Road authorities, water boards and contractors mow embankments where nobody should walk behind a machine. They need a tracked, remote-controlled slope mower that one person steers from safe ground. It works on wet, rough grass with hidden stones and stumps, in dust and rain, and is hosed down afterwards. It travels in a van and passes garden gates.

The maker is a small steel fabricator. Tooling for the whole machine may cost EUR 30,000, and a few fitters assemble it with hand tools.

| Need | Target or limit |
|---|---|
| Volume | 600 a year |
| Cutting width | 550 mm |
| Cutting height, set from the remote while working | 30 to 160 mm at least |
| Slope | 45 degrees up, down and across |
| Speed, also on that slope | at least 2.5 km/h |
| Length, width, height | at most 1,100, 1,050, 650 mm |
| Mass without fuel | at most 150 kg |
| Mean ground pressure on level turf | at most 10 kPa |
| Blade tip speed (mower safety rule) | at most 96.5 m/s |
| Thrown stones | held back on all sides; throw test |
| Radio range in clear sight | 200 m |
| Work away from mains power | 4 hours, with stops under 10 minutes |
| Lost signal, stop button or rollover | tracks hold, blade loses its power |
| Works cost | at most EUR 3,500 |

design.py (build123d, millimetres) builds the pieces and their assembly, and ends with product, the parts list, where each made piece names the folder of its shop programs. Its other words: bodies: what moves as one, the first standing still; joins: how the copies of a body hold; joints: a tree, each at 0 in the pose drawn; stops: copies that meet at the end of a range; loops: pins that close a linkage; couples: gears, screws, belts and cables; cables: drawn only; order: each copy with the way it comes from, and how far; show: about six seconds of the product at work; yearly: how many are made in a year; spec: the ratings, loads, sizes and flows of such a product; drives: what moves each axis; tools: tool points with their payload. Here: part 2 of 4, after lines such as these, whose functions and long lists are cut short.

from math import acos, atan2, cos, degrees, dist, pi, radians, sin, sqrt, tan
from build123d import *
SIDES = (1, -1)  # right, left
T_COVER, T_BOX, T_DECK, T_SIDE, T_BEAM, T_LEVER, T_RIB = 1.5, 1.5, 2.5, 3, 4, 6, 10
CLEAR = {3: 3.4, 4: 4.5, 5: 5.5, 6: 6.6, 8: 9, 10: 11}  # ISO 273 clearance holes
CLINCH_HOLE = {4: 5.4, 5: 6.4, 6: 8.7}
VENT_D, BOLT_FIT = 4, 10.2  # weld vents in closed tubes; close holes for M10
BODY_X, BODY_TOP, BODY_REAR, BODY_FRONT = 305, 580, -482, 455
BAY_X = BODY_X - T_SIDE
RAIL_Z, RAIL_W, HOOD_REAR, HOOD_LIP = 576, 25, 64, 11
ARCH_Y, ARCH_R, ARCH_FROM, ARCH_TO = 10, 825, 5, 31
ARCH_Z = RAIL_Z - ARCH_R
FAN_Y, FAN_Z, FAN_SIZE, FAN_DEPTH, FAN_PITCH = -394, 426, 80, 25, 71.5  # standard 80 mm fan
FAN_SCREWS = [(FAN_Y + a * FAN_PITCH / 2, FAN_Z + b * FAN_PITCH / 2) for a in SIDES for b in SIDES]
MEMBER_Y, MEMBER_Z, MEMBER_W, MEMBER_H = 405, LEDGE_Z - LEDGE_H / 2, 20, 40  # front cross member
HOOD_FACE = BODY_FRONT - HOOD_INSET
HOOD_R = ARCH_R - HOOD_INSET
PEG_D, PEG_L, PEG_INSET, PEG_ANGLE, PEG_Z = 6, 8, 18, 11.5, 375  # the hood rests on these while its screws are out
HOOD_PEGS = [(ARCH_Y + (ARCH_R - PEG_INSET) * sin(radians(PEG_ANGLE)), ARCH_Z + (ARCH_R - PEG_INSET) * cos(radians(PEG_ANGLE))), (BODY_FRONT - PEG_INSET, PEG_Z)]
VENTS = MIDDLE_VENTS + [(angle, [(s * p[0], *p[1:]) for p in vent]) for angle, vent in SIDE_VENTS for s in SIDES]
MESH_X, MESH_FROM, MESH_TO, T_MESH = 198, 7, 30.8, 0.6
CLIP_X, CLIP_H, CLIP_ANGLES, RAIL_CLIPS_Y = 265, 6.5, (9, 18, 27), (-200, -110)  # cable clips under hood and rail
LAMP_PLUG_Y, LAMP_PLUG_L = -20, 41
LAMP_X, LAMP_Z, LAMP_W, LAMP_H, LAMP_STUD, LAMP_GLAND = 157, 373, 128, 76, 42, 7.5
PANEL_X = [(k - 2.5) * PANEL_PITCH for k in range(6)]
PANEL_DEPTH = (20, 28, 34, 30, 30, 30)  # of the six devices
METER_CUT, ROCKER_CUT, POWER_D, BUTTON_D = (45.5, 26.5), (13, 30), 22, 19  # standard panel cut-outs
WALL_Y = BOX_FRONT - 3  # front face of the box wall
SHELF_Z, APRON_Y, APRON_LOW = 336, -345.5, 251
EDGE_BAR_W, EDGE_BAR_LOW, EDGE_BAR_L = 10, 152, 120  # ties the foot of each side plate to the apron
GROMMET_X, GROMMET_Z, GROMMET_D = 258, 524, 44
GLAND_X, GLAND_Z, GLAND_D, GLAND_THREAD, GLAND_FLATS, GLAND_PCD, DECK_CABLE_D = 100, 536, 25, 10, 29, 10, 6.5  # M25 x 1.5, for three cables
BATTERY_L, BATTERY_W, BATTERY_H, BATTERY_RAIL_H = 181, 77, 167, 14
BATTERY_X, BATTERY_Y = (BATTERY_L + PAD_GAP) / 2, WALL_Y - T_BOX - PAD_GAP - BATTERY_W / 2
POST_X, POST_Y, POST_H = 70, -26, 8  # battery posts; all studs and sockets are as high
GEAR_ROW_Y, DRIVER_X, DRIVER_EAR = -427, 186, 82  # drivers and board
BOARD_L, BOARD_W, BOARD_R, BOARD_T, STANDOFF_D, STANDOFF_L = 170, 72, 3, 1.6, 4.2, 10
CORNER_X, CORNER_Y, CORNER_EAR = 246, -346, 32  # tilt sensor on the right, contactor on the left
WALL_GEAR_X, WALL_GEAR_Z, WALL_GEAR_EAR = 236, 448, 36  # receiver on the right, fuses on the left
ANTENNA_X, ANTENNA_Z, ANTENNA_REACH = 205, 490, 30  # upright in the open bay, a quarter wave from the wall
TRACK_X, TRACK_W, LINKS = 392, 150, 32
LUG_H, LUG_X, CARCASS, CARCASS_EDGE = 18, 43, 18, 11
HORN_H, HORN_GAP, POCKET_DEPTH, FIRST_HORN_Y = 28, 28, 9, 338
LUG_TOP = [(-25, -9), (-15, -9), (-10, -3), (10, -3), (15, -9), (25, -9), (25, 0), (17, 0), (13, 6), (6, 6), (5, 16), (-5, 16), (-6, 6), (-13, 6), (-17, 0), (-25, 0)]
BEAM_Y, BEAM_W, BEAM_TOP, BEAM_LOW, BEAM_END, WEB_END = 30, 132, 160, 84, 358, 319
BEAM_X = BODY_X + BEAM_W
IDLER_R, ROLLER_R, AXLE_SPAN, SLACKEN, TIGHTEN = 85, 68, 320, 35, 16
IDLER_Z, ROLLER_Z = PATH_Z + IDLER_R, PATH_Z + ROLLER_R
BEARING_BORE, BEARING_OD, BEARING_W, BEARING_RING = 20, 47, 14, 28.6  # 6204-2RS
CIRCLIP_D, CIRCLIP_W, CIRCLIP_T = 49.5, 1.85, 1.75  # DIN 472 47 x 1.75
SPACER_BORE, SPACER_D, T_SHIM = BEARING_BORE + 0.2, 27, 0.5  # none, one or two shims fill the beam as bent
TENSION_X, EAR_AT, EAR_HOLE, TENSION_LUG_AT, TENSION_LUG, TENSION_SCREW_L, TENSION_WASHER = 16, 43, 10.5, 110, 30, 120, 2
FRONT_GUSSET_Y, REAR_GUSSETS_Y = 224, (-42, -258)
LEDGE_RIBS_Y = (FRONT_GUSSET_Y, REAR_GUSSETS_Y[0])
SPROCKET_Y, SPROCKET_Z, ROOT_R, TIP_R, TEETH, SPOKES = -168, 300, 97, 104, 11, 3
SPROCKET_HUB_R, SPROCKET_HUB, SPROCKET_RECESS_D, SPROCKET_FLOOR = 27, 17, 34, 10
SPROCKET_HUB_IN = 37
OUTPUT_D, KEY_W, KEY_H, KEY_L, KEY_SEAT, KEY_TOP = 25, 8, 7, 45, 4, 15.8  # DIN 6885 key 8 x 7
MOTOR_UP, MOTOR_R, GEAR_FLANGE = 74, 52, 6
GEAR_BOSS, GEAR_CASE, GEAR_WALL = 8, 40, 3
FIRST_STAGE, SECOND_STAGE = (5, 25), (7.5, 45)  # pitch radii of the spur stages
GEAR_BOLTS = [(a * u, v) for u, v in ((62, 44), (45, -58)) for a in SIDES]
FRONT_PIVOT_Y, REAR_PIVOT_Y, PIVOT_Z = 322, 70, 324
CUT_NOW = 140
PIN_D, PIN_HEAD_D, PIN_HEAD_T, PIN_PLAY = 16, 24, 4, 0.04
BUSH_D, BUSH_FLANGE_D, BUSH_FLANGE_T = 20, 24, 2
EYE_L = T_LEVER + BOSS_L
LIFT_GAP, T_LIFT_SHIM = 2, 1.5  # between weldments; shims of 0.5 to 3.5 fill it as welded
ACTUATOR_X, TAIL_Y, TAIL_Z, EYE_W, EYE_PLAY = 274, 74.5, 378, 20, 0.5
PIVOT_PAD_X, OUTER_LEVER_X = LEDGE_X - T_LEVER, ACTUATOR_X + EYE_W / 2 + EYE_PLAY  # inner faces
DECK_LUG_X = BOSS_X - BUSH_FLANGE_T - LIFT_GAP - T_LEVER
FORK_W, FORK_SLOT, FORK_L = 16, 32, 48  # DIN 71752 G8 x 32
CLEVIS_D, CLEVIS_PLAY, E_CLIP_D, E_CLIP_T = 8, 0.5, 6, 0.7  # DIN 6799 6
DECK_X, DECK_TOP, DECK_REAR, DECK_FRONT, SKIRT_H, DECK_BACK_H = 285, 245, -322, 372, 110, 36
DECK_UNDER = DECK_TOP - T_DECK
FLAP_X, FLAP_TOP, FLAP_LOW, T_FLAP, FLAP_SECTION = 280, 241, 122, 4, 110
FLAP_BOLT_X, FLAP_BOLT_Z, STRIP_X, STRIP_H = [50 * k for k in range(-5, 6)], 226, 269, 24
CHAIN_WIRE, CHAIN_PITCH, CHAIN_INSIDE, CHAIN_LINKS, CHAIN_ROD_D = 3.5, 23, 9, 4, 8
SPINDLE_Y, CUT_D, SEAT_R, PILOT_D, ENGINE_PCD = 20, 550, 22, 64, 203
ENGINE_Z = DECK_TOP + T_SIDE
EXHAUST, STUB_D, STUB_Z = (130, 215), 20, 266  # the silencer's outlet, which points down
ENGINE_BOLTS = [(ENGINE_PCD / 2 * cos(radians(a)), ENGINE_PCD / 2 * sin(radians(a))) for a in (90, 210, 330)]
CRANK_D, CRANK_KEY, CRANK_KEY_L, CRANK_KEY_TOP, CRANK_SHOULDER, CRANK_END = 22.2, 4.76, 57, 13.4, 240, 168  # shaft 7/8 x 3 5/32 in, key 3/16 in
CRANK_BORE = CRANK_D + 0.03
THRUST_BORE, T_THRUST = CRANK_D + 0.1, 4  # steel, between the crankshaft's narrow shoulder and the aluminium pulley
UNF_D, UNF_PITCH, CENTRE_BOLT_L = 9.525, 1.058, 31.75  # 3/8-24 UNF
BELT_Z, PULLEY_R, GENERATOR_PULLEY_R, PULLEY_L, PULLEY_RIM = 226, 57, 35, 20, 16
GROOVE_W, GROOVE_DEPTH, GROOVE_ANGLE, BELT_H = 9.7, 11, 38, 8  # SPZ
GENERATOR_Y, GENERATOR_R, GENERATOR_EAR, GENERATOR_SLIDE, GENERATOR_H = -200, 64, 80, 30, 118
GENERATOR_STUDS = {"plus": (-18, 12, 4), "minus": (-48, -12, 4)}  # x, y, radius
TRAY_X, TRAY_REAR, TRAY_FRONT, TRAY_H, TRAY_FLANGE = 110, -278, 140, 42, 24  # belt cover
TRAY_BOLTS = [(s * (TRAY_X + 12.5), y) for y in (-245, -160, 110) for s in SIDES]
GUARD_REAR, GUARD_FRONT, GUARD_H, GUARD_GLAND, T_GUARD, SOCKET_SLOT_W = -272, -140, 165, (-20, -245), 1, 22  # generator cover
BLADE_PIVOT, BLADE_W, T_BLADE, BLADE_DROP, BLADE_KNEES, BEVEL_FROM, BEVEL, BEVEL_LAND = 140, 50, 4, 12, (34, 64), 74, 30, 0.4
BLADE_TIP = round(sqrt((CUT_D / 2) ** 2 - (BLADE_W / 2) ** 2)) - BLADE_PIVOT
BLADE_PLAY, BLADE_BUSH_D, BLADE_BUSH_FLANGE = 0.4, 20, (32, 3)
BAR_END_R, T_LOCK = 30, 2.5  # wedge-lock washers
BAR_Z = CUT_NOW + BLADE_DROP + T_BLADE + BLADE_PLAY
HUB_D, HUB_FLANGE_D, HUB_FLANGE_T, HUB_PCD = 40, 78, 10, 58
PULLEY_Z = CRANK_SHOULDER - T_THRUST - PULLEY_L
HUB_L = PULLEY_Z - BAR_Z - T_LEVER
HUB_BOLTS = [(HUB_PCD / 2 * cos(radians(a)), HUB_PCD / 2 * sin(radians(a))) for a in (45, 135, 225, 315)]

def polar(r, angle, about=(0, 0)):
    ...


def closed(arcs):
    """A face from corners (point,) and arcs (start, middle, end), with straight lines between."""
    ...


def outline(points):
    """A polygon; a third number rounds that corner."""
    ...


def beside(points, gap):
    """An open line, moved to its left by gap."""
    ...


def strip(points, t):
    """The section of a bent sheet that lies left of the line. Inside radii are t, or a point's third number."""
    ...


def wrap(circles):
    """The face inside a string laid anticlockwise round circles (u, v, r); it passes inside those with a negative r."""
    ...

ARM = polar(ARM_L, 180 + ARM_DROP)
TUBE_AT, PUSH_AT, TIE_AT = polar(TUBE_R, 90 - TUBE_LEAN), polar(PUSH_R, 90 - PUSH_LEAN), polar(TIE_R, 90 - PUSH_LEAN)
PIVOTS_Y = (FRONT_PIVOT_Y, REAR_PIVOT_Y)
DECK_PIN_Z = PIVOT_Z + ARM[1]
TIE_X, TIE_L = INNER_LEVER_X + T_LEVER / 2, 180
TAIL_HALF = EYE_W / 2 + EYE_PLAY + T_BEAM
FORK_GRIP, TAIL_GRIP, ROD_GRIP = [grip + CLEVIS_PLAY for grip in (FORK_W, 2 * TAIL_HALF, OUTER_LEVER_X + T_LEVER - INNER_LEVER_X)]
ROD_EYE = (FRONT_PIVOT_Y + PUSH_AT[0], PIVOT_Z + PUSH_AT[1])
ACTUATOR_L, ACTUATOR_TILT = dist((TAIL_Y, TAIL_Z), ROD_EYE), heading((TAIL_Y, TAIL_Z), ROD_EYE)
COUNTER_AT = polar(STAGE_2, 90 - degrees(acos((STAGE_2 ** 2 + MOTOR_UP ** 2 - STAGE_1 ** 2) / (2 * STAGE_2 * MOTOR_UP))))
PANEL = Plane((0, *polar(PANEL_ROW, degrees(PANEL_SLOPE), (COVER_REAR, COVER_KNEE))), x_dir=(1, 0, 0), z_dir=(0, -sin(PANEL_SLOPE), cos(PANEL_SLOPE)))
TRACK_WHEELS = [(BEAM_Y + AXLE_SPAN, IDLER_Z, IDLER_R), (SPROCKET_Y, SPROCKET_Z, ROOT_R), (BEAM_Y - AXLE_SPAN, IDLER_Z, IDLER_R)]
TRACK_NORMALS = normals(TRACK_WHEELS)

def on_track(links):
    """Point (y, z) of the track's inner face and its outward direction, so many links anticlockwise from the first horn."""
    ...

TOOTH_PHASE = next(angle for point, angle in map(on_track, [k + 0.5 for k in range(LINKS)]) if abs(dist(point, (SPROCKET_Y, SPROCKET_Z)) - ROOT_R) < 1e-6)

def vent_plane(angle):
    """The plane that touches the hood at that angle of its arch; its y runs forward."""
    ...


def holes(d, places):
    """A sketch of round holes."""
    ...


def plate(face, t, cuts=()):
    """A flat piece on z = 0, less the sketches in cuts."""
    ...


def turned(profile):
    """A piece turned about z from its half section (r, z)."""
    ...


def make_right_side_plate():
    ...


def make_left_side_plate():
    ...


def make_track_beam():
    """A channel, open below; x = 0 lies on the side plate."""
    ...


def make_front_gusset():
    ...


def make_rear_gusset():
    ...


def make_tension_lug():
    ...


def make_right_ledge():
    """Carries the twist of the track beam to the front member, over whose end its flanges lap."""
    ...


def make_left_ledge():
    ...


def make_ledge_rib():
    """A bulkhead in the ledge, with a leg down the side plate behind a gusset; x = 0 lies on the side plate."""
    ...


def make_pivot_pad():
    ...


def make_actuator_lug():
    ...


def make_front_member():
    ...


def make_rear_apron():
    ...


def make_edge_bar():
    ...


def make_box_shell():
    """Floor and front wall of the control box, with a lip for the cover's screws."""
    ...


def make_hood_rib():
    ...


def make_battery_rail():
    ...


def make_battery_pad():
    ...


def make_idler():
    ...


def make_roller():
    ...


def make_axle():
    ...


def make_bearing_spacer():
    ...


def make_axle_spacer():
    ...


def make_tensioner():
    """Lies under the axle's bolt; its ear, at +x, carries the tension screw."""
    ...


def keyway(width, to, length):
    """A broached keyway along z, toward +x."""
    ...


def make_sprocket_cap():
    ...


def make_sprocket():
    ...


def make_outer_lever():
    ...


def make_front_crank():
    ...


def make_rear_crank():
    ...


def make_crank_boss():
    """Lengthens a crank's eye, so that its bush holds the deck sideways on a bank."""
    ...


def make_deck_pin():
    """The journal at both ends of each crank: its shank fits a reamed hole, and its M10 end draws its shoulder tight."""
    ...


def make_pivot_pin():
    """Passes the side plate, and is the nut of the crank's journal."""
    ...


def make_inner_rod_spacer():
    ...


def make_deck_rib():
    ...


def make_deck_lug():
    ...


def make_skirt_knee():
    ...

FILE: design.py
def make_generator_cover():
    half = [(TRAY_X + TRAY_FLANGE, 0), (TRAY_X - 3, 0), (TRAY_X - 3, GUARD_H)]
    with BuildPart() as guard:
        extrude(Plane.XZ.offset(-GUARD_REAR) * strip([(-x, z) for x, z in half] + half[::-1], T_GUARD), GUARD_FRONT - GUARD_REAR, dir=(0, 1, 0))
        extrude(holes(CLEAR[6], TRAY_BOLTS[:4]), T_GUARD, mode=Mode.SUBTRACT)
        with BuildSketch(Plane.XY.offset(GUARD_H)):
            add(holes(GLAND_D + 0.4, [GUARD_GLAND]))
            with Locations(*[(s * GENERATOR_EAR, GENERATOR_Y) for s in SIDES]):  # a socket reaches the nuts that hold the belt's tension
                SlotCenterToCenter(GENERATOR_SLIDE, SOCKET_SLOT_W, rotation=90)
        extrude(amount=T_GUARD, mode=Mode.SUBTRACT)
    return guard.part


SLIT_TOP = FLAP_BOLT_Z - STRIP_H / 2 - 2
FLAP_EDGE = [(FLAP_X, FLAP_LOW, 2), (FLAP_X, FLAP_TOP, 2), (-FLAP_X, FLAP_TOP, 2), (-FLAP_X, FLAP_LOW, 2),
             *[p for x in (FLAP_SECTION * (k - 1.5) for k in range(4)) for p in ((x - 1, FLAP_LOW), (x - 1, SLIT_TOP, 0.8), (x + 1, SLIT_TOP, 0.8), (x + 1, FLAP_LOW))]]
FLAP_HOLES = [(x, FLAP_BOLT_Z) for x in FLAP_BOLT_X]


def make_flap():
    return plate(outline(FLAP_EDGE), T_FLAP, [holes(CLEAR[6], FLAP_HOLES)])


def make_flap_strip():
    with BuildPart() as bar:
        with BuildSketch():
            RectangleRounded(2 * STRIP_X, STRIP_H, 2)
            add(holes(CLEAR[6], [(x, 0) for x in FLAP_BOLT_X]), mode=Mode.SUBTRACT)
        extrude(amount=T_DECK)
    return bar.part


def groove(r, z):
    """An SPZ groove in a rim of radius r, upward."""
    floor = GROOVE_W / 2 - GROOVE_DEPTH * tan(radians(GROOVE_ANGLE / 2))
    return [(r, z - GROOVE_W / 2), (r - GROOVE_DEPTH, z - floor), (r - GROOVE_DEPTH, z + floor), (r, z + GROOVE_W / 2)]


GROOVE_Z = BELT_Z - PULLEY_Z


def make_thrust_washer():
    return plate(holes(HUB_D, [(0, 0)]), T_THRUST, [holes(THRUST_BORE, [(0, 0)])])


def make_engine_pulley():
    r, top = CRANK_BORE / 2, GROOVE_Z + PULLEY_RIM / 2
    with BuildPart() as pulley:
        add(turned([(r + 0.5, 0), (PULLEY_R - 0.5, 0), (PULLEY_R, 0.5), *groove(PULLEY_R, GROOVE_Z), (PULLEY_R, top), (HUB_D / 2, top),
                    (HUB_D / 2, PULLEY_L), (r + 0.5, PULLEY_L), (r, PULLEY_L - 0.5), (r, 0.5)]))
        add(keyway(CRANK_KEY, CRANK_KEY_TOP, PULLEY_L), mode=Mode.SUBTRACT)
    return pulley.part


def make_blade_hub():
    r = CRANK_BORE / 2
    with BuildPart() as hub:
        add(turned([(r, 0), (HUB_FLANGE_D / 2 - 0.5, 0), (HUB_FLANGE_D / 2, 0.5), (HUB_FLANGE_D / 2, HUB_FLANGE_T), (HUB_D / 2, HUB_FLANGE_T, 2),
                    (HUB_D / 2, HUB_L - 0.5), (HUB_D / 2 - 0.5, HUB_L), (r + 0.5, HUB_L), (r, HUB_L - 0.5)]))
        add(keyway(CRANK_KEY, CRANK_KEY_TOP, HUB_L), mode=Mode.SUBTRACT)
        extrude(holes(8, HUB_BOLTS), HUB_FLANGE_T, mode=Mode.SUBTRACT)  # M8
    return hub.part


def make_blade_bar():
    edge = wrap([(BLADE_PIVOT, 0, BAR_END_R), (0, 0, HUB_FLANGE_D / 2 + 1), (-BLADE_PIVOT, 0, BAR_END_R), (0, 0, HUB_FLANGE_D / 2 + 1)])
    return plate(edge, T_LEVER, [holes(BOLT_FIT, [(0, 0), (BLADE_PIVOT, 0), (-BLADE_PIVOT, 0)]), holes(CLEAR[8], HUB_BOLTS)])


def blade_blank():
    """The swinging blade before grinding: cranked down from its pivot at the origin."""
    h = BLADE_W / 2
    with BuildPart() as blank:
        crank = [(-h, 0), (BLADE_KNEES[0], 0, 3 * T_BLADE), (BLADE_KNEES[1], -BLADE_DROP, 3 * T_BLADE), (BLADE_TIP, -BLADE_DROP)]
        extrude(Plane.XZ * strip(crank, T_BLADE), h, both=True)
        with BuildSketch():
            add(outline([(-h, -h, h), (BLADE_TIP, -h), (BLADE_TIP, h), (-h, h, h)]))
            Circle(BLADE_BUSH_D / 2 + 0.2, mode=Mode.SUBTRACT)
        extrude(amount=2 * BLADE_DROP, both=True, mode=Mode.INTERSECT)
    return blank.part


def make_blade():
    h, z = BLADE_W / 2, BEVEL_LAND - BLADE_DROP
    with BuildPart() as blade:
        add(blade_blank())
        for s in SIDES:
            wedge = outline([(s * h, z), (s * h, z + T_BLADE), (s * (h - T_BLADE / tan(radians(BEVEL))), z + T_BLADE)])
            extrude(Plane.YZ.offset(BEVEL_FROM) * wedge, BLADE_TIP, dir=(1, 0, 0), mode=Mode.SUBTRACT)
    return blade.part


BLADE_BUSH_L = T_BLADE + 2 * BLADE_PLAY


def make_blade_bush():
    (d, t), r = BLADE_BUSH_FLANGE, BLADE_BUSH_D / 2
    return turned([(BOLT_FIT / 2, -t), (d / 2, -t), (d / 2, 0), (r, 0), (r, BLADE_BUSH_L - 0.4), (r - 0.4, BLADE_BUSH_L), (BOLT_FIT / 2, BLADE_BUSH_L)])


# ---- Bought units ----

def frustum(plane, top, base, height, sink):
    """A tapered block that stands on a plane: base lies sink below it, top height above it."""
    low, high = [[plane.from_local_coords((x, y, z)) for x, y in points] for z, points in ((-sink, base), (height, top))]
    flanks = [[low[k - 1], low[k], high[k], high[k - 1]] for k in range(len(low))]
    return Solid(Shell([Face(Wire.make_polygon(corners)) for corners in (low, high, *flanks)]))


def make_track():
    """Endless rubber track about x = 0: per link two forked tread blocks, two guide horns, a pocket for the sprocket's tooth, a sunk panel and two flex grooves."""
    h, inner = TRACK_W / 2, HORN_GAP / 2
    section = outline([(-inner - 22, 0), (inner + 22, 0), (h, CARCASS - CARCASS_EDGE, 2), (h, CARCASS, 2), (0.8, CARCASS), (0, CARCASS + 0.8), (-0.8, CARCASS),
                       (-h, CARCASS, 2), (-h, CARCASS - CARCASS_EDGE, 2)])
    on_face = lambda point, angle: Plane((0, *point), x_dir=(1, 0, 0), z_dir=(0, *polar(1, angle)))
    across = lambda point, angle: Plane((0, *point), x_dir=(1, 0, 0), z_dir=(0, *polar(1, angle + 90)))
    box = lambda x0, x1, length: [(x0, -length / 2), (x1, -length / 2), (x1, length / 2), (x0, length / 2)]
    lug_base = beside(LUG_TOP[-1:] + LUG_TOP + LUG_TOP[:1], -6)[1:-1]
    blocks, pockets = [], []
    for k in range(LINKS):
        face = on_face(*on_track(k))
        for s in SIDES:
            blocks.append(frustum(face.offset(CARCASS), *[[(s * LUG_X + x, y - 3) for x, y in ring] for ring in (LUG_TOP, lug_base)], LUG_H, 3.5))
            blocks.append(frustum(face, box(s * (inner + 2), s * (inner + 11), 10), box(s * inner, s * (inner + 19), 32), -HORN_H, -2))
        gap = on_face(*on_track(k + 0.5))
        pockets.append(frustum(gap, box(-10, 10, 20), box(-11, 11, 34), POCKET_DEPTH, 4))
        pockets.append(frustum(gap.offset(CARCASS), box(-11, 11, 30), box(-10, 10, 28), 2, 1.5))
        for s in SIDES:
            flank = gap.from_local_coords((s * (inner + 22), 0, 0))
            pockets.append(Solid.make_cylinder(1.5, h - inner - 20, Plane(flank, z_dir=gap.from_local_coords((s * h, 0, CARCASS - CARCASS_EDGE)) - flank)))
    with BuildPart() as track:
        for k, wheel in enumerate(TRACK_WHEELS):
            start, end, after = TRACK_NORMALS[k - 1], TRACK_NORMALS[k], TRACK_WHEELS[(k + 1) % 3]
            a, b = polar(wheel[2], end, wheel), polar(after[2], end, after)
            revolve(across(polar(wheel[2], start, wheel), start) * section, Axis((0, *wheel[:2]), (1, 0, 0)), (end - start) % 360)
            extrude(across(a, end) * section, dist(a, b), dir=(0, *polar(1, end + 90)))
        add(pockets, mode=Mode.SUBTRACT)
        add([b.split(Plane.XY) if b.bounding_box().min.Z < -0.01 else b for b in blocks])  # the tread flattens on the ground
    return track.part


def round_bar(r, z0, z1, at=(0, 0)):
    return Solid.make_cylinder(r, z1 - z0, Plane((*at, z0)))


def block(x0, x1, y0, y1, z0, z1, r=0):
    """A block between those planes, its upright edges rounded by r."""
    corners = [(x, y, r) if r else (x, y) for x, y in ((x0, y0), (x1, y0), (x1, y1), (x0, y1))]
    return Solid.extrude(Pos(0, 0, z0) * outline(corners), (0, 0, z1 - z0))


def along_y(face, y0, y1):
    """A section (x, z), drawn along y."""
    return Solid.extrude(Plane.XZ.offset(-y0) * face, (0, y1 - y0, 0))


def disc(r, at=(0, 0)):
    return Pos(*at) * Face(Wire.make_circle(r))


def oblong(w, h, r, at=(0, 0)):
    return outline([(at[0] + a * w / 2, at[1] + b * h / 2, r) for a, b in ((-1, -1), (1, -1), (1, 1), (-1, 1))])


def unit(solids, cuts=()):
    with BuildPart() as part:
        add(list(solids))
        if cuts:
            add(list(cuts), mode=Mode.SUBTRACT)
    return part.part


def key(width, height, length, square_end=False):
    """A parallel key with round ends, or a square one at +z, along z about the origin; +x is away from the shaft."""
    with BuildPart(mode=Mode.PRIVATE) as part:
        with BuildSketch(Plane.YZ):
            SlotOverall(length, width, rotation=90)
            if square_end:
                Rectangle(width, length / 2, align=(Align.CENTER, Align.MIN))
        extrude(amount=height)
    return part.part


# Gearmotor: z is the output's axis, outward from the side plate
MOTOR_AT, OUTPUT_SHOULDER = (0, MOTOR_UP), TRACK_X - SPROCKET_HUB_IN - BODY_X
OUTPUT_END = TRACK_X + SPROCKET_FLOOR - 0.5 - BODY_X
OUTPUT_KEY_AT = (OUTPUT_D / 2 - KEY_SEAT, 0, OUTPUT_END - KEY_L / 2)
GEARS_END, BELL_END, STATOR_END, BRAKE_END = GEAR_CASE - GEAR_WALL, -50, -112, -166
MOTOR_GLANDS = {"phases": (BRAKE_END + 22, 50, 8), "hall": (BRAKE_END + 9, 50, 4)}  # z, reach, radius


def make_gearbox_case():
    (u0, v0), _, (u1, v1), _ = GEAR_BOLTS
    flange = wrap([(u1, v1, 11), (u0, v0, 11), (*MOTOR_AT, MOTOR_R + 5), (-u0, v0, 11), (-u1, v1, 11)])
    wheel_r, counter_r, pinion_r = SECOND_STAGE[1] + 2, FIRST_STAGE[1] + 1.5, FIRST_STAGE[0] + 2
    shell = lambda wall: wrap([(0, 0, wheel_r + wall), (*COUNTER_AT, counter_r + wall), (*MOTOR_AT, pinion_r + wall), (-COUNTER_AT[0], COUNTER_AT[1], counter_r + wall)])
    return unit([Solid.extrude(flange, (0, 0, GEAR_FLANGE)), Solid.extrude(shell(GEAR_WALL), (0, 0, GEAR_CASE)), round_bar(26, GEAR_CASE, OUTPUT_SHOULDER - 3),
                 *[round_bar(10, 0, GEAR_BOSS, p) for p in GEAR_BOLTS]],
                [Solid.extrude(Pos(0, 0, GEAR_FLANGE) * shell(0), (0, 0, GEARS_END - GEAR_FLANGE)), round_bar(15.05, 2, OUTPUT_SHOULDER), round_bar(6.05, 0, 10, MOTOR_AT),
                 round_bar(5.05, 2, GEAR_CASE - 1, COUNTER_AT), *[round_bar(CLEAR[8] / 2, 0, GEAR_BOSS, p) for p in GEAR_BOLTS]])


def make_output_shaft():
    shaft = turned([(0, 2.1), (15, 2.1), (15, 18), (SECOND_STAGE[1] - 0.2, 18), (SECOND_STAGE[1] - 0.2, GEARS_END - 0.1), (15, GEARS_END - 0.1), (15, OUTPUT_SHOULDER),
                    (OUTPUT_D / 2 - 0.015, OUTPUT_SHOULDER), (OUTPUT_D / 2 - 0.015, OUTPUT_END - 0.8), (OUTPUT_D / 2 - 0.8, OUTPUT_END), (4, OUTPUT_END), (4, OUTPUT_END - 22), (0, OUTPUT_END - 22)])
    return unit([shaft], [Pos(*OUTPUT_KEY_AT) * key(KEY_W, KEY_H, KEY_L, True)])


def make_countershaft():
    return unit([round_bar(5, 2.1, GEAR_CASE - 1.1), round_bar(FIRST_STAGE[1] - 0.2, 7, 17), round_bar(SECOND_STAGE[0] - 0.2, 17, GEARS_END - 0.1)])


def make_motor_rotor():
    return unit([round_bar(6, BRAKE_END + 6.1, GEAR_FLANGE), round_bar(FIRST_STAGE[0] - 0.2, GEAR_FLANGE, 17), round_bar(28, STATOR_END + 0.1, BELL_END - 0.1), round_bar(30, BRAKE_END + 16, BRAKE_END + 21)])


def make_motor_bell():
    ribs = [Rot(0, 0, 45 + 90 * k) * block(36, MOTOR_R - 0.5, -5, 5, BELL_END, -8, 3) for k in range(4)]
    return unit([round_bar(MOTOR_R, -8, 0), round_bar(44, BELL_END, -8), round_bar(MOTOR_R - 0.2, BELL_END, BELL_END + 8), *ribs], [round_bar(6.05, BELL_END, 0)])


def make_motor_stator():
    grooves = [Rot(0, 0, 15 * k) * block(MOTOR_R - 5, MOTOR_R + 1, -3, 3, STATOR_END, BELL_END) for k in range(24)]
    return unit([round_bar(MOTOR_R - 0.2, STATOR_END, BELL_END)], [round_bar(28.5, STATOR_END, BELL_END), *grooves])


def make_motor_brake():
    """The rear bell with the Hall board, and the spring-applied brake."""
    bell = turned([(6.05, STATOR_END), (MOTOR_R - 0.2, STATOR_END), (MOTOR_R - 0.2, STATOR_END - 24, 8), (41, STATOR_END - 24), (41, BRAKE_END, 6), (0, BRAKE_END),
                   (0, BRAKE_END + 6), (6.05, BRAKE_END + 6), (6.05, BRAKE_END + 15.8), (31, BRAKE_END + 15.8), (31, BRAKE_END + 21.2), (6.05, BRAKE_END + 21.2)])
    return unit([bell, *[Solid.make_cylinder(r, 14, Plane((-reach, 0, z), z_dir=(1, 0, 0))) for z, reach, r in MOTOR_GLANDS.values()]])


ACTUATOR_GLAND = (0, 105, 64)


def make_actuator():
    """About its tail pin, along y; the motor lies above the tube."""
    eye = Solid.extrude(Plane.YZ.offset(-EYE_W / 2) * outline([(-10, -10, 9), (16, -10), (16, 10), (-10, 10, 9)]), (EYE_W, 0, 0))
    motor = Pos(0, 0, 39) * Rot(-90, 0, 0) * turned([(0, 44), (19, 44), (19, 166), (19.5, 166), (19.5, 174, 3), (9, 174), (7, 180, 2), (0, 180)])
    flutes = [along_y(disc(2, (s * 18, z)), 70, 172) for s in SIDES for z in (-5, 5)]
    return unit([eye, along_y(wrap([(0, 0, 20), (0, 39, 20)]), 14, 44), along_y(oblong(36, 36, 8), 44, 176), along_y(disc(16), 176, 186), motor,
                 round_bar(5, ACTUATOR_GLAND[2] - 10, ACTUATOR_GLAND[2], ACTUATOR_GLAND[:2])],
                [along_y(disc(10.05), 48, 186), Solid.make_cylinder(4.1, EYE_W, Plane.YZ.offset(-EYE_W / 2)), *flutes])


def make_actuator_rod():
    """About its eye, along -y."""
    return unit([along_y(disc(10), -150, -11), along_y(oblong(EYE_W, 20, 4), -12, 11)], [Solid.make_cylinder(4.1, EYE_W, Plane.YZ.offset(-EYE_W / 2))])


def make_fork():
    """About its pin, which lies along z; the threaded shank points to -x."""
    return unit([block(-FORK_SLOT - 6, 10, -FORK_W / 2, FORK_W / 2, -FORK_W / 2, FORK_W / 2, 3), Solid.make_cylinder(7, 12, Plane.YZ.offset(-FORK_L))],
                [block(-FORK_SLOT, 11, -9, 9, -4, 4), round_bar(4.05, -9, 9), Solid.make_cylinder(4, FORK_L - FORK_SLOT + 1, Plane.YZ.offset(-FORK_L))])


def flanged_bush(seat):
    r = PIN_D / 2 + 0.01
    return turned([(r, -seat), (BUSH_D / 2 - 0.3, -seat), (BUSH_D / 2 + 0.02, 0.6 - seat), (BUSH_D / 2 + 0.02, 0), (BUSH_FLANGE_D / 2, 0), (BUSH_FLANGE_D / 2, BUSH_FLANGE_T), (r, BUSH_FLANGE_T)])


# Engine: z is the crankshaft, from the mounting face; the cylinder points along +y
BORE_Z, CASE_TOP, SHROUD_TOP, OIL_FILLER, OIL_FILLER_TOP = 98, 150, 244, (126, -22), 190
SOLENOID_TOP, ENGINE_PLUGS = 112, {"earth": (-148, -26, 4), "starter": (-131, -26, 4), "control": (-113, -26, 5)}


def make_engine():
    """Sump, crankcase, finned cylinder, head, carburettor and starter."""
    lugs = [Solid.extrude(wrap([(0, 0, 30), (*p, 13)]), (0, 0, 28)) for p in ENGINE_BOLTS]
    fins = [along_y(oblong(108, 100, 22, (0, BORE_Z)), y, y + 3) for y in range(100, 204, 11)]
    starter = Pos(-118, 20) * turned([(0, 48), (30, 48, 5), (30, 130), (34, 130), (34, CASE_TOP), (0, CASE_TOP)])
    return unit([round_bar(PILOT_D / 2, -5, 0), turned([(0, 0), (84, 0), (90, 40), (93, 40), (93, 50), (90, 50), (86, CASE_TOP), (0, CASE_TOP)]), *lugs,
                 along_y(oblong(82, 80, 22, (0, BORE_Z)), 60, 206), *fins, along_y(oblong(104, 92, 12, (0, BORE_Z)), 206, 232), starter,
                 block(-156, -104, -38, -6, 70, SOLENOID_TOP, 6), *[round_bar(r, SOLENOID_TOP, SOLENOID_TOP + POST_H, (x, y)) for x, y, r in ENGINE_PLUGS.values()],
                 block(-86, -30, 168, 204, 84, 122, 5), block(30, 72, 176, 204, 86, 112, 5),
                 block(70, 139, -35, -9, 30, 52, 8), round_bar(9, 50, OIL_FILLER_TOP, OIL_FILLER)],
                [round_bar(12.55, -5, CASE_TOP), round_bar(60, 30, 125), *[round_bar(4, 0, 24, p) for p in ENGINE_BOLTS]])


def make_crankshaft():
    """With its webs and the flywheel."""
    shoulder, end = CRANK_SHOULDER - ENGINE_Z, CRANK_END - ENGINE_Z
    shaft = turned([(UNF_D / 2, end), (CRANK_D / 2 - 0.8, end), (CRANK_D / 2, end + 0.8), (CRANK_D / 2, shoulder), (12.5, shoulder), (12.5, 30.1), (55, 30.1), (55, 60), (16, 60),
                    (16, 95), (55, 95), (55, 124.9), (12.5, 124.9), (12.5, CASE_TOP + 15), (85, CASE_TOP + 15), (85, CASE_TOP + 55), (0, CASE_TOP + 55), (0, end + 34), (UNF_D / 2, end + 34)])
    return unit([shaft], [Pos(*CRANK_KEY_AT[:2], CRANK_KEY_AT[2] - ENGINE_Z) * key(CRANK_KEY, CRANK_KEY, CRANK_KEY_L)])


CRANK_KEY_AT = (CRANK_KEY_TOP - 0.2 - CRANK_KEY, 0, (CRANK_SHOULDER + CRANK_END) / 2)


def make_engine_shroud():
    """The blower housing, with a nose over the cylinder and a grille of radial slots."""
    levels = [(CASE_TOP, 108, 160, 58), (CASE_TOP + 48, 108, 156, 56), (SHROUD_TOP - 18, 104, 84, 52), (SHROUD_TOP, 96, 50, 50)]
    housing = Solid.make_loft([Pos(0, 0, z) * wrap([(0, 0, r), (0, y, nose)]).outer_wire() for z, r, y, nose in levels], ruled=True)
    slots = [Rot(0, 0, 15 * k) * Solid.extrude(Pos(0, 0, CASE_TOP + 60) * wrap([(28, 0, 2), (72, 0, 6)]), (0, 0, 80)) for k in range(24)]
    return unit([housing, turned([(0, SHROUD_TOP), (84, SHROUD_TOP), (84, SHROUD_TOP + 14), (20, SHROUD_TOP + 20), (0, SHROUD_TOP + 20)])],
                [round_bar(90, CASE_TOP + 4, SHROUD_TOP - 3), round_bar(20, CASE_TOP, CASE_TOP + 4), *slots])


def make_grille_ring():
    return turned([(84, SHROUD_TOP), (95, SHROUD_TOP), (94, SHROUD_TOP + 17, 4), (84, SHROUD_TOP + 17)])


def make_fuel_tank():
    with BuildPart() as tank:
        add(block(-120, 120, -134, -52, CASE_TOP - 6, SHROUD_TOP - 6, 38))
        fillet(tank.faces().sort_by(Axis.Z)[-1].edges(), 12)
        add(round_bar(108.2, CASE_TOP, SHROUD_TOP), mode=Mode.SUBTRACT)
        add(round_bar(86.2, CASE_TOP - 6, CASE_TOP), mode=Mode.SUBTRACT)
    return tank.part


def filler_cap(r, h):
    return unit([turned([(0, 0), (r, 0), (r, h, 3), (0, h)])], [round_bar(2.5, 0, h, polar(r + 1, 30 * k)) for k in range(12)])


def make_fuel_cap():
    return filler_cap(20, 22)


def make_oil_cap():
    return filler_cap(17, 16)


def make_valve_cover():
    dome = outline([(x, BORE_Z + z, 5) for x, z in (polar(42, 22.5 + 45 * k) for k in range(8))])
    bolts = [along_y(outline([polar(5.5, 60 * k, (a * 37, BORE_Z + b * 35)) for k in range(6)]), 236, 241) for a in SIDES for b in SIDES]
    with BuildPart() as cover:
        add(along_y(dome, 232, 260))
        fillet(cover.faces().sort_by(Axis.Y)[-1].edges(), 4)
        add([along_y(oblong(92, 88, 10, (0, BORE_Z)), 232, 236), *bolts])
    return cover.part


def make_silencer():
    slots = [block(x, x + 22, 229, 236, z, z + 5) for x in (88, 124) for z in range(56, 136, 11)]
    outlet, end = (EXHAUST[0], EXHAUST[1] - SPINDLE_Y), STUB_Z - ENGINE_Z
    return unit([block(72, 166, 112, 232, 42, 146, 14), round_bar(STUB_D / 2, end, 42, outlet)], [*slots, round_bar(STUB_D / 2 - 1.2, end, 90, outlet)])


def make_air_filter():
    with BuildPart() as box:
        add(block(-176, -86, 98, 228, 50, 168, 16))
        fillet(box.faces().sort_by(Axis.Z)[-1].edges(), 8)
    return box.part


def make_generator():
    ears = Solid.extrude(wrap([(GENERATOR_EAR, 0, 12), (0, 0, 50), (-GENERATOR_EAR, 0, 12), (0, 0, 50)]), (0, 0, 10))
    vents = [Rot(0, 0, 20 * k) * block(GENERATOR_R - 3, GENERATOR_R + 1, -3, 3, z, z + 26) for k in range(18) for z in (18, 80)]
    return unit([ears, turned([(0, 0), (50, 0), (GENERATOR_R, 12), (GENERATOR_R, GENERATOR_H, 8), (0, GENERATOR_H)]),
                 *[round_bar(r, GENERATOR_H, GENERATOR_H + POST_H, (x, y)) for x, y, r in GENERATOR_STUDS.values()]],
                [round_bar(8.55, 0, 112), round_bar(38, 25, 95), *vents, *[round_bar(CLEAR[8] / 2, 0, 10, (s * GENERATOR_EAR, 0)) for s in SIDES]])


def make_generator_rotor():  # with its pulley
    z, r = BELT_Z - DECK_TOP, GENERATOR_PULLEY_R
    return turned([(0, z - 14), (11, z - 14), (11, z - 8), (r, z - 8), *groove(r, z), (r, z + 8), (8.5, z + 8), (8.5, 25.1), (37.5, 25.1), (37.5, 94.9), (8.5, 94.9), (8.5, 111), (0, 111)])


def make_belt():
    loop = lambda sink, z: Pos(0, 0, z) * wrap([(0, SPINDLE_Y, PULLEY_R - sink), (0, GENERATOR_Y, GENERATOR_PULLEY_R - sink)]).outer_wire()
    top, low = GROOVE_W / 2 - 0.02, GROOVE_W / 2 - 0.02 - BELT_H * tan(radians(GROOVE_ANGLE / 2))
    return unit([Solid.make_loft([loop(0, -top), loop(0, top)], ruled=True)],
                [Solid.make_loft([loop(0, -top), loop(BELT_H, -low), loop(BELT_H, low), loop(0, top)], ruled=True)])


def make_chain_strand():
    """Hangs from the origin, where its top link bears on the rod."""
    r, R = CHAIN_WIRE / 2, (CHAIN_INSIDE + CHAIN_WIRE) / 2
    with BuildPart() as link:
        path = Plane.YZ * wrap([(0, r - R, R), (0, R - r - CHAIN_PITCH, R)]).outer_wire()
        sweep(Plane(path @ 0, x_dir=(1, 0, 0), z_dir=path % 0) * disc(r), path)
    return unit(Pos(0, 0, -k * (CHAIN_PITCH + 0.3)) * Rot(0, 0, 90 * k) * link.part for k in range(CHAIN_LINKS))


def make_lamp():  # on the hood's face, z outward
    tubes = [Solid.make_cylinder(5, 80, Plane((-40, y, 23), z_dir=(1, 0, 0))) for y in (-12, 0, 12)]
    return unit([Solid.extrude(oblong(LAMP_W, LAMP_H, 28), (0, 0, 9)), Solid.extrude(oblong(88, 42, 10), (0, 0, 24)), *tubes, round_bar(LAMP_GLAND, -5, 0),
                 *[round_bar(2.5, -12, 0, (s * LAMP_STUD, 0)) for s in SIDES]])


def make_lamp_lens():
    with BuildPart() as lens:
        extrude(Pos(0, 0, 9) * oblong(LAMP_W - 10, LAMP_H - 10, 23), 17)
        fillet(lens.faces().sort_by(Axis.Z)[-1].edges(), 6)
        extrude(oblong(88, 42, 10), 30, mode=Mode.SUBTRACT)
    return lens.part


def make_hood_mesh():
    r, centre = HOOD_R - T_COVER, (ARCH_Y, ARCH_Z)
    angles = [90 - MESH_FROM, 90 - (MESH_FROM + MESH_TO) / 2, 90 - MESH_TO]
    section = closed([tuple(polar(r, a, centre) for a in angles), tuple(polar(r - T_MESH, a, centre) for a in angles[::-1])])
    with BuildPart() as mesh:
        extrude(Plane.YZ * section, MESH_X, both=True)
        for angle, vent in VENTS:
            with BuildSketch(vent_plane(angle)):
                with GridLocations(0, 7, 1, 13):
                    Rectangle(2 * MESH_X, 5.8)
                add(outline(vent), mode=Mode.INTERSECT)
            extrude(amount=-8, mode=Mode.SUBTRACT)
    return mesh.part


def make_fan():
    """Blows along +z."""
    blades = [Rot(0, 0, k * 360 / 7) * Pos(26, 0, 12) * Rot(40, 0, 0) * block(-12, 11, -9, 9, -0.5, 0.5) for k in range(7)]
    frame = unit([Solid.extrude(oblong(FAN_SIZE, FAN_SIZE, 4), (0, 0, FAN_DEPTH))],
                 [round_bar(38.5, 0, FAN_DEPTH), *[round_bar(2.25, 0, FAN_DEPTH, (y - FAN_Y, z - FAN_Z)) for y, z in FAN_SCREWS]])
    return unit([frame, round_bar(17, 2, FAN_DEPTH), *blades, block(-39, 39, -2, 2, FAN_DEPTH - 3, FAN_DEPTH), block(-2, 2, -39, 39, FAN_DEPTH - 3, FAN_DEPTH)])


def snap_in(cut, bezel, depth):
    """A panel device's body behind its bezel, with a barb at each end."""
    w, h = cut[0] - 0.3, cut[1] - 0.3
    barbs = [Solid.extrude(Plane.YZ.offset(-4) * outline([(s * (h / 2 - 1), -T_COVER - 0.05), (s * (h / 2 + 0.6), -T_COVER - 0.05), (s * (h / 2 - 1), -11)]), (8, 0, 0)) for s in SIDES]
    return [block(-w / 2, w / 2, -h / 2, h / 2, -depth, 0), Solid.extrude(oblong(*bezel, 1.5), (0, 0, 2.5)), *barbs]


def make_voltmeter():
    return unit(snap_in(METER_CUT, (52, 32), PANEL_DEPTH[0]), [block(-19, 19, -9, 9, 2, 3)])


def make_rocker_switch():
    rocker = Solid.extrude(Plane.YZ.offset(-5) * outline([(-12, 2), (12, 2), (12, 8), (0, 4), (-12, 3.5)]), (10, 0, 0))
    return unit([*snap_in(ROCKER_CUT, (18, 38), PANEL_DEPTH[1]), rocker])

def make_power_button():
    return turned([(0, -PANEL_DEPTH[2]), (9.5, -PANEL_DEPTH[2]), (9.5, -16), (POWER_D / 2, -16), (POWER_D / 2, 0), (15, 0), (15, 17, 5), (0, 18)])


def make_metal_button():
    return turned([(0, -PANEL_DEPTH[3]), (8, -PANEL_DEPTH[3]), (8, -14), (BUTTON_D / 2, -14), (BUTTON_D / 2, 0), (13, 0), (13, 2), (10.5, 4.5), (8, 4.5), (8, 3), (7.5, 3), (7.5, 7, 1.5), (0, 7)])


def panel_nut(d, flats, h):
    return plate(outline([polar(flats / sqrt(3), 60 * k) for k in range(6)]), h, [holes(d, [(0, 0)])])


def make_battery():
    l, w = BATTERY_L / 2, BATTERY_W / 2
    with BuildPart() as battery:
        add(block(-l, l, -w, w, 0, BATTERY_H, 4))
        chamfer(battery.faces().sort_by(Axis.Z)[0].edges(), 2)
        add([round_bar(6, BATTERY_H, BATTERY_H + POST_H, (s * POST_X, POST_Y)) for s in SIDES])
    return battery.part


# Modules: length, width, height, place of the two M4 ears, and the studs and sockets on top (x, y, radius)
DRIVER = 148, 68, 38, DRIVER_EAR, {"control": (-60, 0, 5), "minus": (-26, 0, 4), "plus": (0, 0, 4), "hall": (40, 0, 5), "phases": (64, 0, 8)}
TILT_SENSOR = 50, 36, 22, CORNER_EAR, {"lead": (-14, 0, 4)}
CONTACTOR = 48, 44, 48, CORNER_EAR, {"in": (18, 5, 4), "out": (-6, -10, 4), "coil": (17, -16, 4)}
FUSE = 58, 72, 22, WALL_GEAR_EAR, {"in": (21, 22, 4), "deck": (3, 22, 4), "drive": (-15, -22, 4), "control": (18, -22, 3)}
RECEIVER = 56, 34, 16, WALL_GEAR_EAR, {"serial": (-20, -8, 4), "antenna": (-20, 8, 3)}


def module(length, width, height, ear, terminals, grooves=()):
    """An electrical module on z = 0; grooves lie between its cooling fins."""
    return unit([block(-length / 2, length / 2, -width / 2, width / 2, 0, height, 3), block(-ear - 6, ear + 6, -9, 9, 0, 3, 4),
                 *[round_bar(r, height, height + POST_H, (x, y)) for x, y, r in terminals.values()]],
                [*[block(-length / 2 + 5, length / 2 - 5, s * y - 2, s * y + 2, height - 9, height) for y in grooves for s in SIDES],
                 *[round_bar(CLEAR[4] / 2, 0, 3, (s * ear, 0)) for s in SIDES]])


def make_motor_driver():
    return module(*DRIVER, grooves=(13, 20, 27))


def make_tilt_sensor():
    return module(*TILT_SENSOR)


def make_contactor():
    return module(*CONTACTOR)


def make_fuse_holder():
    return module(*FUSE)


def make_receiver():
    return module(*RECEIVER)


def make_antenna():
    """z leaves the wall; the whip stands along y, as high as the body."""
    tip = BODY_TOP - ANTENNA_Z
    whip = Pos(0, 0, ANTENNA_REACH) * Rot(-90, 0, 0) * turned([(0, -7), (5, -7, 2), (5, 20), (3.5, tip, 3), (0, tip)])
    return unit([turned([(0, -11), (3.175, -11), (3.175, 0), (5.5, 0), (5.5, 14), (4, 14), (4, ANTENNA_REACH), (0, ANTENNA_REACH)]), whip])


GROMMET_WAYS = {"phases": (2, -8, 13), "hall": (-11, 4, 6), "light": (0, 12, 5), "actuator": (11, 6, 6)}  # outward, up, cable's diameter
GLAND_WAYS = {name: polar(GLAND_PCD / 2, 120 * k - 90) for k, name in enumerate(("plus", "earth", "control"))}  # right, up


def grommet_ring(ways):
    r, t = GROMMET_D / 2, T_BOX
    return unit([turned([(0, -t - 3), (r + 0.5, -t - 3), (r + 2, -t), (r, -t), (r, 0), (r + 4, 0), (r + 4, 4, 2), (0, 4)])],
                [round_bar(cable_d / 2 + 0.2, -10, 10, (u, v)) for u, v, cable_d in ways])


def make_grommet():
    return grommet_ring([(-u, v, d) for u, v, d in GROMMET_WAYS.values()])


def make_left_grommet():
    return grommet_ring([way for name, way in GROMMET_WAYS.items() if name != "light"])


def make_deck_gland():
    """Its cap squeezes a rubber insert round the three cables."""
    r = GLAND_D / 2
    return unit([hexagon(GLAND_FLATS, 0, 4), hexagon(GLAND_FLATS, 7, 16), turned([(0, -GLAND_THREAD), (r, -GLAND_THREAD), (r, 16), (r + 1, 16), (r + 1, 23, 4), (0, 23)])],
                [round_bar(DECK_CABLE_D / 2 + 0.1, -GLAND_THREAD, 23, (-u, v)) for u, v in GLAND_WAYS.values()])


def make_cable_clip():
    """On its pad at z = 0; the cable runs along y."""
    return unit([block(-9, 9, -7, 7, 0, 1.5), along_y(wrap([(0, CLIP_H, 4.5), (0, 4, 4)]), -3, 3)], [along_y(disc(2.8, (0, CLIP_H)), -7, 7)])


def make_lamp_plug():
    """Plug and socket, mated, on their pad at z = 0; the cable runs along y."""
    return unit([block(-9, 9, -10, 10, 0, 2), along_y(oblong(9, 9, 2, (0, CLIP_H)), -LAMP_PLUG_L / 2, LAMP_PLUG_L / 2), block(-4.5, 4.5, -10, 10, 0, CLIP_H), block(-2, 2, -8, 6, CLIP_H, CLIP_H + 6.5)])


# ---- Standard parts ----

FLATS = {4: 7, 5: 8, 6: 10, 8: 13, 10: 16, UNF_D: 14.3}
HEX_HEAD = {6: 4, 8: 5.3, 10: 6.4, UNF_D: 6}
NUT_H = {4: 3.2, 5: 4.7, 6: 5.2, 8: 6.8, 10: 8.4}
LOCK_NUT_H = {4: 5, 5: 6.2, 6: 7, 8: 9.2, 10: 11.4}


def hexagon(flats, z0, z1):
    return Solid.extrude(Pos(0, 0, z0) * outline([polar(flats / sqrt(3), 60 * k) for k in range(6)]), (0, 0, z1 - z0))


def hex_bolt(d, length):
    return unit([hexagon(FLATS[d], 0, HEX_HEAD[d]), round_bar(d / 2, -length, 0)])


def cap_screw(d, length):
    head, socket = {3: (5.5, 2.5), 4: (7, 3), 6: (10, 5), 8: (13, 6)}[d]
    return unit([round_bar(head / 2, 0, d), round_bar(d / 2, -length, 0)], [hexagon(socket, 0.45 * d, d)])


def button_screw(d, length):
    head, h = 1.9 * d, 0.55 * d
    return unit([turned([(0, -length), (d / 2, -length), (d / 2, 0), (head / 2, 0), (head / 2, 0.3 * h), (0.4 * d, h), (0, h)])], [hexagon(0.6 * d, 0.4 * h, h)])


def nut(d, h=None):
    return panel_nut(d, FLATS[d], h or NUT_H[d])


def lock_nut(d):
    return unit([hexagon(FLATS[d], 0, NUT_H[d]), round_bar(0.47 * FLATS[d], NUT_H[d], LOCK_NUT_H[d])], [round_bar(d / 2, 0, LOCK_NUT_H[d])])


def ring(bore, d, h):
    return unit([round_bar(d / 2, 0, h)], [round_bar(bore / 2, 0, h)])


def clinch_nut(d):
    body, h = {4: (7.9, 2), 5: (8.7, 2), 6: (11, 4)}[d]
    return unit([round_bar(body / 2, 0, h), round_bar(CLINCH_HOLE[d] / 2, -0.9, 0)], [round_bar(d / 2, -1, h)])


def threaded_rod(d, length):
    return unit([round_bar(d / 2, -length, 0)])


def clevis_pin(grip):
    """Head above z = 0; the groove for its clip begins grip below."""
    r, far = CLEVIS_D / 2 - 0.025, -grip - E_CLIP_T - 0.05
    return turned([(0, far - 2), (r - 0.8, far - 2), (r, far - 1.2), (r, far), (E_CLIP_D / 2, far), (E_CLIP_D / 2, -grip), (r, -grip), (r, 0), (7, 0), (7, 2.2), (6.2, 3), (0, 3)])


def make_e_clip():
    """Open toward +x."""
    return unit([round_bar(E_CLIP_D, 0, E_CLIP_T)], [round_bar(E_CLIP_D / 2, 0, E_CLIP_T), block(0, E_CLIP_D, -2.6, 2.6, 0, E_CLIP_T)])


def carriage_bolt(d, length):
    neck = d / 2 + 0.2
    return unit([turned([(0, 0), (1.25 * d, 0), (1.25 * d, 0.8), (0.7 * d, 0.55 * d, 12), (0, 0.55 * d)]), block(-neck, neck, -neck, neck, -0.3 * d, 0, 1), round_bar(d / 2, -length, 0)])


def make_circlip():
    return unit([round_bar(CIRCLIP_D / 2, 0, CIRCLIP_T)], [round_bar(20.8, 0, CIRCLIP_T, (0.8, 0)), block(15, 30, -4, 4, 0, CIRCLIP_T)])


# ---- Placing ----

def at(x, y, z, way=(0, 0, 1), across=None):
    """A place whose z points along way, and whose x along across."""
    return Location(Plane((x, y, z), x_dir=across or ((0, 1, 0) if way[0] else (1, 0, 0)), z_dir=way))


def outward(s, x, y, z):
    """On side s, x from the middle, with z pointing away from the middle and y up."""
    return at(s * x, y, z, (s, 0, 0), (0, s, 0))


def inward(s, x, y, z):
    return at(s * x, y, z, (-s, 0, 0), (0, -s, 0))


def upright(s, x, t, y=0, z=0):
    """For a plate drawn in (y, z): on side s, from x to x + t from the middle."""
    return at(x if s > 0 else -x - t, y, z, (1, 0, 0))


FORE, AFT, BELOW = (0, 1, 0), (0, -1, 0), (0, 0, -1)
ENDS = [(s, e) for s in SIDES for e in (-1, 1)]  # right rear, right front, left rear, left front
AXLES = [(s, BEAM_Y + e * AXLE_SPAN, IDLER_Z) for s, e in ENDS] + [(s, BEAM_Y, ROLLER_Z) for s in SIDES]
PIVOTS = [(s, y) for y in PIVOTS_Y for s in SIDES]  # front right, front left, rear right, rear left
SCREW_X = BEAM_X + TENSION_X
TRAY_Z, BAR_TOP, BLADE_Z = DECK_UNDER - TRAY_H, BAR_Z + T_LEVER, CUT_NOW + BLADE_DROP
FLAP_Y, WALL_BACK = DECK_REAR - T_FLAP, WALL_Y - T_BOX
DRIVERS_AT = {s: at(s * DRIVER_X, GEAR_ROW_Y, SHELF_Z, across=(s, 0, 0)) for s in SIDES}
TILT_SENSOR_AT, CONTACTOR_AT = [at(s * CORNER_X, CORNER_Y, SHELF_Z, across=FORE) for s in SIDES]
RECEIVER_AT, FUSE_AT = [at(s * WALL_GEAR_X, WALL_BACK, WALL_GEAR_Z, AFT) for s in SIDES]
GLANDS_AT = [at(GLAND_X, WALL_Y, GLAND_Z, FORE, (-1, 0, 0)), at(*GUARD_GLAND, DECK_TOP + GUARD_H + T_GUARD) * Rot(0, 0, 180)]
ACTUATORS_AT = {s: Pos(s * ACTUATOR_X, TAIL_Y, TAIL_Z) * Rot(ACTUATOR_TILT, 0, 0) for s in SIDES}
LAMP_PLUG_AT, *CLIPS_AT = [at(BODY_X - RAIL_W + 9, y, RAIL_Z - T_SIDE, BELOW) for y in (LAMP_PLUG_Y, *RAIL_CLIPS_Y)]
CLIPS_AT += [Location(vent_plane(angle)) * at(CLIP_X, 0, -T_COVER - 0.03, BELOW) for angle in CLIP_ANGLES]

if __name__ == "__main__":
    wheels = [outward(s, TRACK_X, y, z) for s, y, z in AXLES]
    lug_faces = [at(s * SCREW_X, BEAM_Y + e * (AXLE_SPAN - TENSION_LUG_AT - T_LEVER / 2) + a * T_LEVER / 2, IDLER_Z, (0, a, 0)) for s, e in ENDS for a in (e, -e)]
    gearboxes = [outward(s, BODY_X, SPROCKET_Y, SPROCKET_Z) for s in SIDES]
    motors = [place * Pos(*MOTOR_AT) * Rot(0, 0, turn) for place, turn in zip(gearboxes, (0, 180))]
    sprockets = [at(s * TRACK_X, SPROCKET_Y, SPROCKET_Z, (s, 0, 0), (0, *polar(1, 0 if s > 0 else 2 * TOOTH_PHASE))) for s in SIDES]
    outputs = [place * Pos(0, 0, BODY_X - TRACK_X) for place in sprockets]
    pin_seats = [outward(s, DECK_LUG_X + T_LEVER, y + ARM[0], DECK_PIN_Z) for s, y in PIVOTS] + [inward(s, PIVOT_PAD_X, y, PIVOT_Z) for s, y in PIVOTS]
    forks = [at(s * TIE_X, y + TIE_AT[0], PIVOT_Z + TIE_AT[1], (s, 0, 0), FORE if y == FRONT_PIVOT_Y else AFT) for s, y in PIVOTS]
    fork_pins = [at(s * (TIE_X - FORK_W / 2), y + TIE_AT[0], PIVOT_Z + TIE_AT[1], (-s, 0, 0), BELOW) for s, y in PIVOTS]
    tail_pins = [at(s * (ACTUATOR_X + TAIL_HALF), TAIL_Y, TAIL_Z, (s, 0, 0), BELOW) for s in SIDES]
    rod_pins = [at(s * (OUTER_LEVER_X + T_LEVER), *ROD_EYE, (s, 0, 0), BELOW) for s in SIDES]
    engine, spindle = Pos(0, SPINDLE_Y, ENGINE_Z), Pos(0, SPINDLE_Y, 0)
    blades = [spindle * Rot(0, 0, turn) * Pos(BLADE_PIVOT, 0, 0) for turn in (0, 180)]
    lamps = [at(s * LAMP_X, HOOD_FACE, LAMP_Z, FORE) for s in SIDES]
    fans = [inward(1, BAY_X, FAN_Y, FAN_Z), outward(-1, BAY_X - FAN_DEPTH, FAN_Y, FAN_Z)]  # air enters on the right and leaves on the left
    panel = [Location(PANEL) * Pos(x, 0, 0) for x in PANEL_X]
    behind_panel = Pos(0, 0, -T_COVER) * Rot(180, 0, 0)

    beam, front_gusset, rear_gusset, tension_lug, actuator_lug = make_track_beam(), make_front_gusset(), make_rear_gusset(), make_tension_lug(), make_actuator_lug()
    edge_bar, ledge_rib, pivot_pad, peg, shim = make_edge_bar(), make_ledge_rib(), make_pivot_pad(), round_bar(PEG_D / 2, 0, PEG_L), ring(SPACER_BORE, 28, T_SHIM)
    track, idler, roller, sprocket, axle, tensioner = make_track(), make_idler(), make_roller(), make_sprocket(), make_axle(), make_tensioner()
    bearing_spacer, axle_spacer, circlip = make_bearing_spacer(), make_axle_spacer(), make_circlip()
    inner_ring, outer_ring = ring(BEARING_BORE, BEARING_RING, BEARING_W), ring(BEARING_RING + 0.1, BEARING_OD, BEARING_W)
    gearbox, output, countershaft, rotor = make_gearbox_case(), make_output_shaft(), make_countershaft(), make_motor_rotor()
    bell, stator, brake, sprocket_cap, sprocket_key = make_motor_bell(), make_motor_stator(), make_motor_brake(), make_sprocket_cap(), key(KEY_W, KEY_H, KEY_L, True)
    outer_lever, front_crank, rear_crank, crank_boss = make_outer_lever(), make_front_crank(), make_rear_crank(), make_crank_boss()
    bush, crank_bush = flanged_bush(T_LEVER), flanged_bush(EYE_L)
    pivot_pin, deck_pin, lift_shim, inner_spacer = make_pivot_pin(), make_deck_pin(), ring(PIN_D + 0.1, 22, T_LIFT_SHIM), make_inner_rod_spacer()
    actuator, rod, fork, tie_rod = make_actuator(), make_actuator_rod(), make_fork(), threaded_rod(8, TIE_L)
    fork_pin, tail_pin, rod_pin, e_clip = clevis_pin(FORK_GRIP), clevis_pin(TAIL_GRIP), clevis_pin(ROD_GRIP), make_e_clip()
    deck_rib, deck_lug, blade, blade_bush = make_deck_rib(), make_deck_lug(), make_blade(), make_blade_bush()
    chain, knee, gland, gland_nut = make_chain_strand(), make_skirt_knee(), make_deck_gland(), panel_nut(GLAND_D, 32, 5)
    hood_rib, clip, lamp, lens, fan = make_hood_rib(), make_cable_clip(), make_lamp(), make_lamp_lens(), make_fan()
    battery, battery_pad, driver, button, standoff = make_battery(), make_battery_pad(), make_motor_driver(), make_metal_button(), ring(3, STANDOFF_D, STANDOFF_L)
    m10x25, m10x120, m10x30 = hex_bolt(10, 25), hex_bolt(10, TENSION_SCREW_L), hex_bolt(10, 30)
    m8x20, m8x25, m6x16, m6x10 = [hex_bolt(d, length) for d, length in ((8, 20), (8, 25), (6, 16), (6, 10))]
    cap8x25, cap6x12, cap6x10, cap4x8, cap3x6 = [cap_screw(d, length) for d, length in ((8, 25), (6, 12), (6, 10), (4, 8), (3, 6))]
    button5x8, button4x35, carriage8x25 = button_screw(5, 8), button_screw(4, 35), carriage_bolt(8, 25)
    nut10, thin8, nut19 = nut(10), nut(8, 4), panel_nut(BUTTON_D, 22, 3)
    lock10, lock8, lock5, lock4 = map(lock_nut, (10, 8, 5, 4))
    wide10, washer10, washer8, washer6 = ring(10.5, 30, 2.5), ring(10.5, 20, TENSION_WASHER), ring(8.4, 16, 1.6), ring(6.4, 12, 1.6)
    wedge10, wedge8 = ring(10.7, 21, T_LOCK), ring(8.7, 13.5, T_LOCK)
    clinch6, clinch5, clinch4 = clinch_nut(6), clinch_nut(5), clinch_nut(4)

    assembly = Compound(children=[
        Location() * make_right_side_plate(),  # Right side plate-1
        Location() * make_left_side_plate(),  # Left side plate-1
        *[at(s * BODY_X, BEAM_Y, 0, across=(s, 0, 0)) * beam for s in SIDES],  # Track beam
        *[at(s * BODY_X, FRONT_GUSSET_Y + s * T_RIB / 2, BEAM_TOP, (0, -s, 0), (s, 0, 0)) * front_gusset for s in SIDES],  # Front gusset
        *[at(s * BODY_X, y + s * T_BEAM / 2, BEAM_TOP, (0, -s, 0), (s, 0, 0)) * rear_gusset for s in SIDES for y in REAR_GUSSETS_Y],  # Rear gusset
        *[at(s * BEAM_X, BEAM_Y + e * (AXLE_SPAN - TENSION_LUG_AT), IDLER_Z, (0, -e, 0), (s, 0, 0)) * tension_lug for s, e in ENDS],  # Tension lug
        Location() * make_right_ledge(),  # Right ledge-1
        Location() * make_left_ledge(),  # Left ledge-1
        *[at(s * BAY_X, y - s * T_RIB / 2, 0, (0, s, 0), (-s, 0, 0)) * ledge_rib for s in SIDES for y in LEDGE_RIBS_Y],  # Ledge rib
        *[upright(s, PIVOT_PAD_X, T_LEVER, y, PIVOT_Z) * pivot_pad for s, y in PIVOTS],  # Pivot pad
        *[inward(s, BAY_X, *p) * peg for s in SIDES for p in HOOD_PEGS],  # Hood peg
        *[upright(a, EYE_W / 2 + EYE_PLAY, T_BEAM, TAIL_Y, TAIL_Z) * Pos(0, 0, s * ACTUATOR_X) * actuator_lug for s in SIDES for a in (s, -s)],  # Actuator lug
        Pos(0, MEMBER_Y, MEMBER_Z) * make_front_member(),  # Front member-1
        Location() * make_box_shell(),  # Box shell-1
        at(0, APRON_Y, 0, AFT) * make_rear_apron(),  # Rear apron-1
        *[Pos(s * (BAY_X - EDGE_BAR_W / 2), APRON_Y + T_LEVER / 2, EDGE_BAR_LOW + EDGE_BAR_L / 2) * Rot(0, 90, 0) * edge_bar for s in SIDES],  # Edge bar
        at(0, BATTERY_Y - BATTERY_W / 2, SHELF_Z, AFT) * make_battery_rail(),  # Battery rail-1
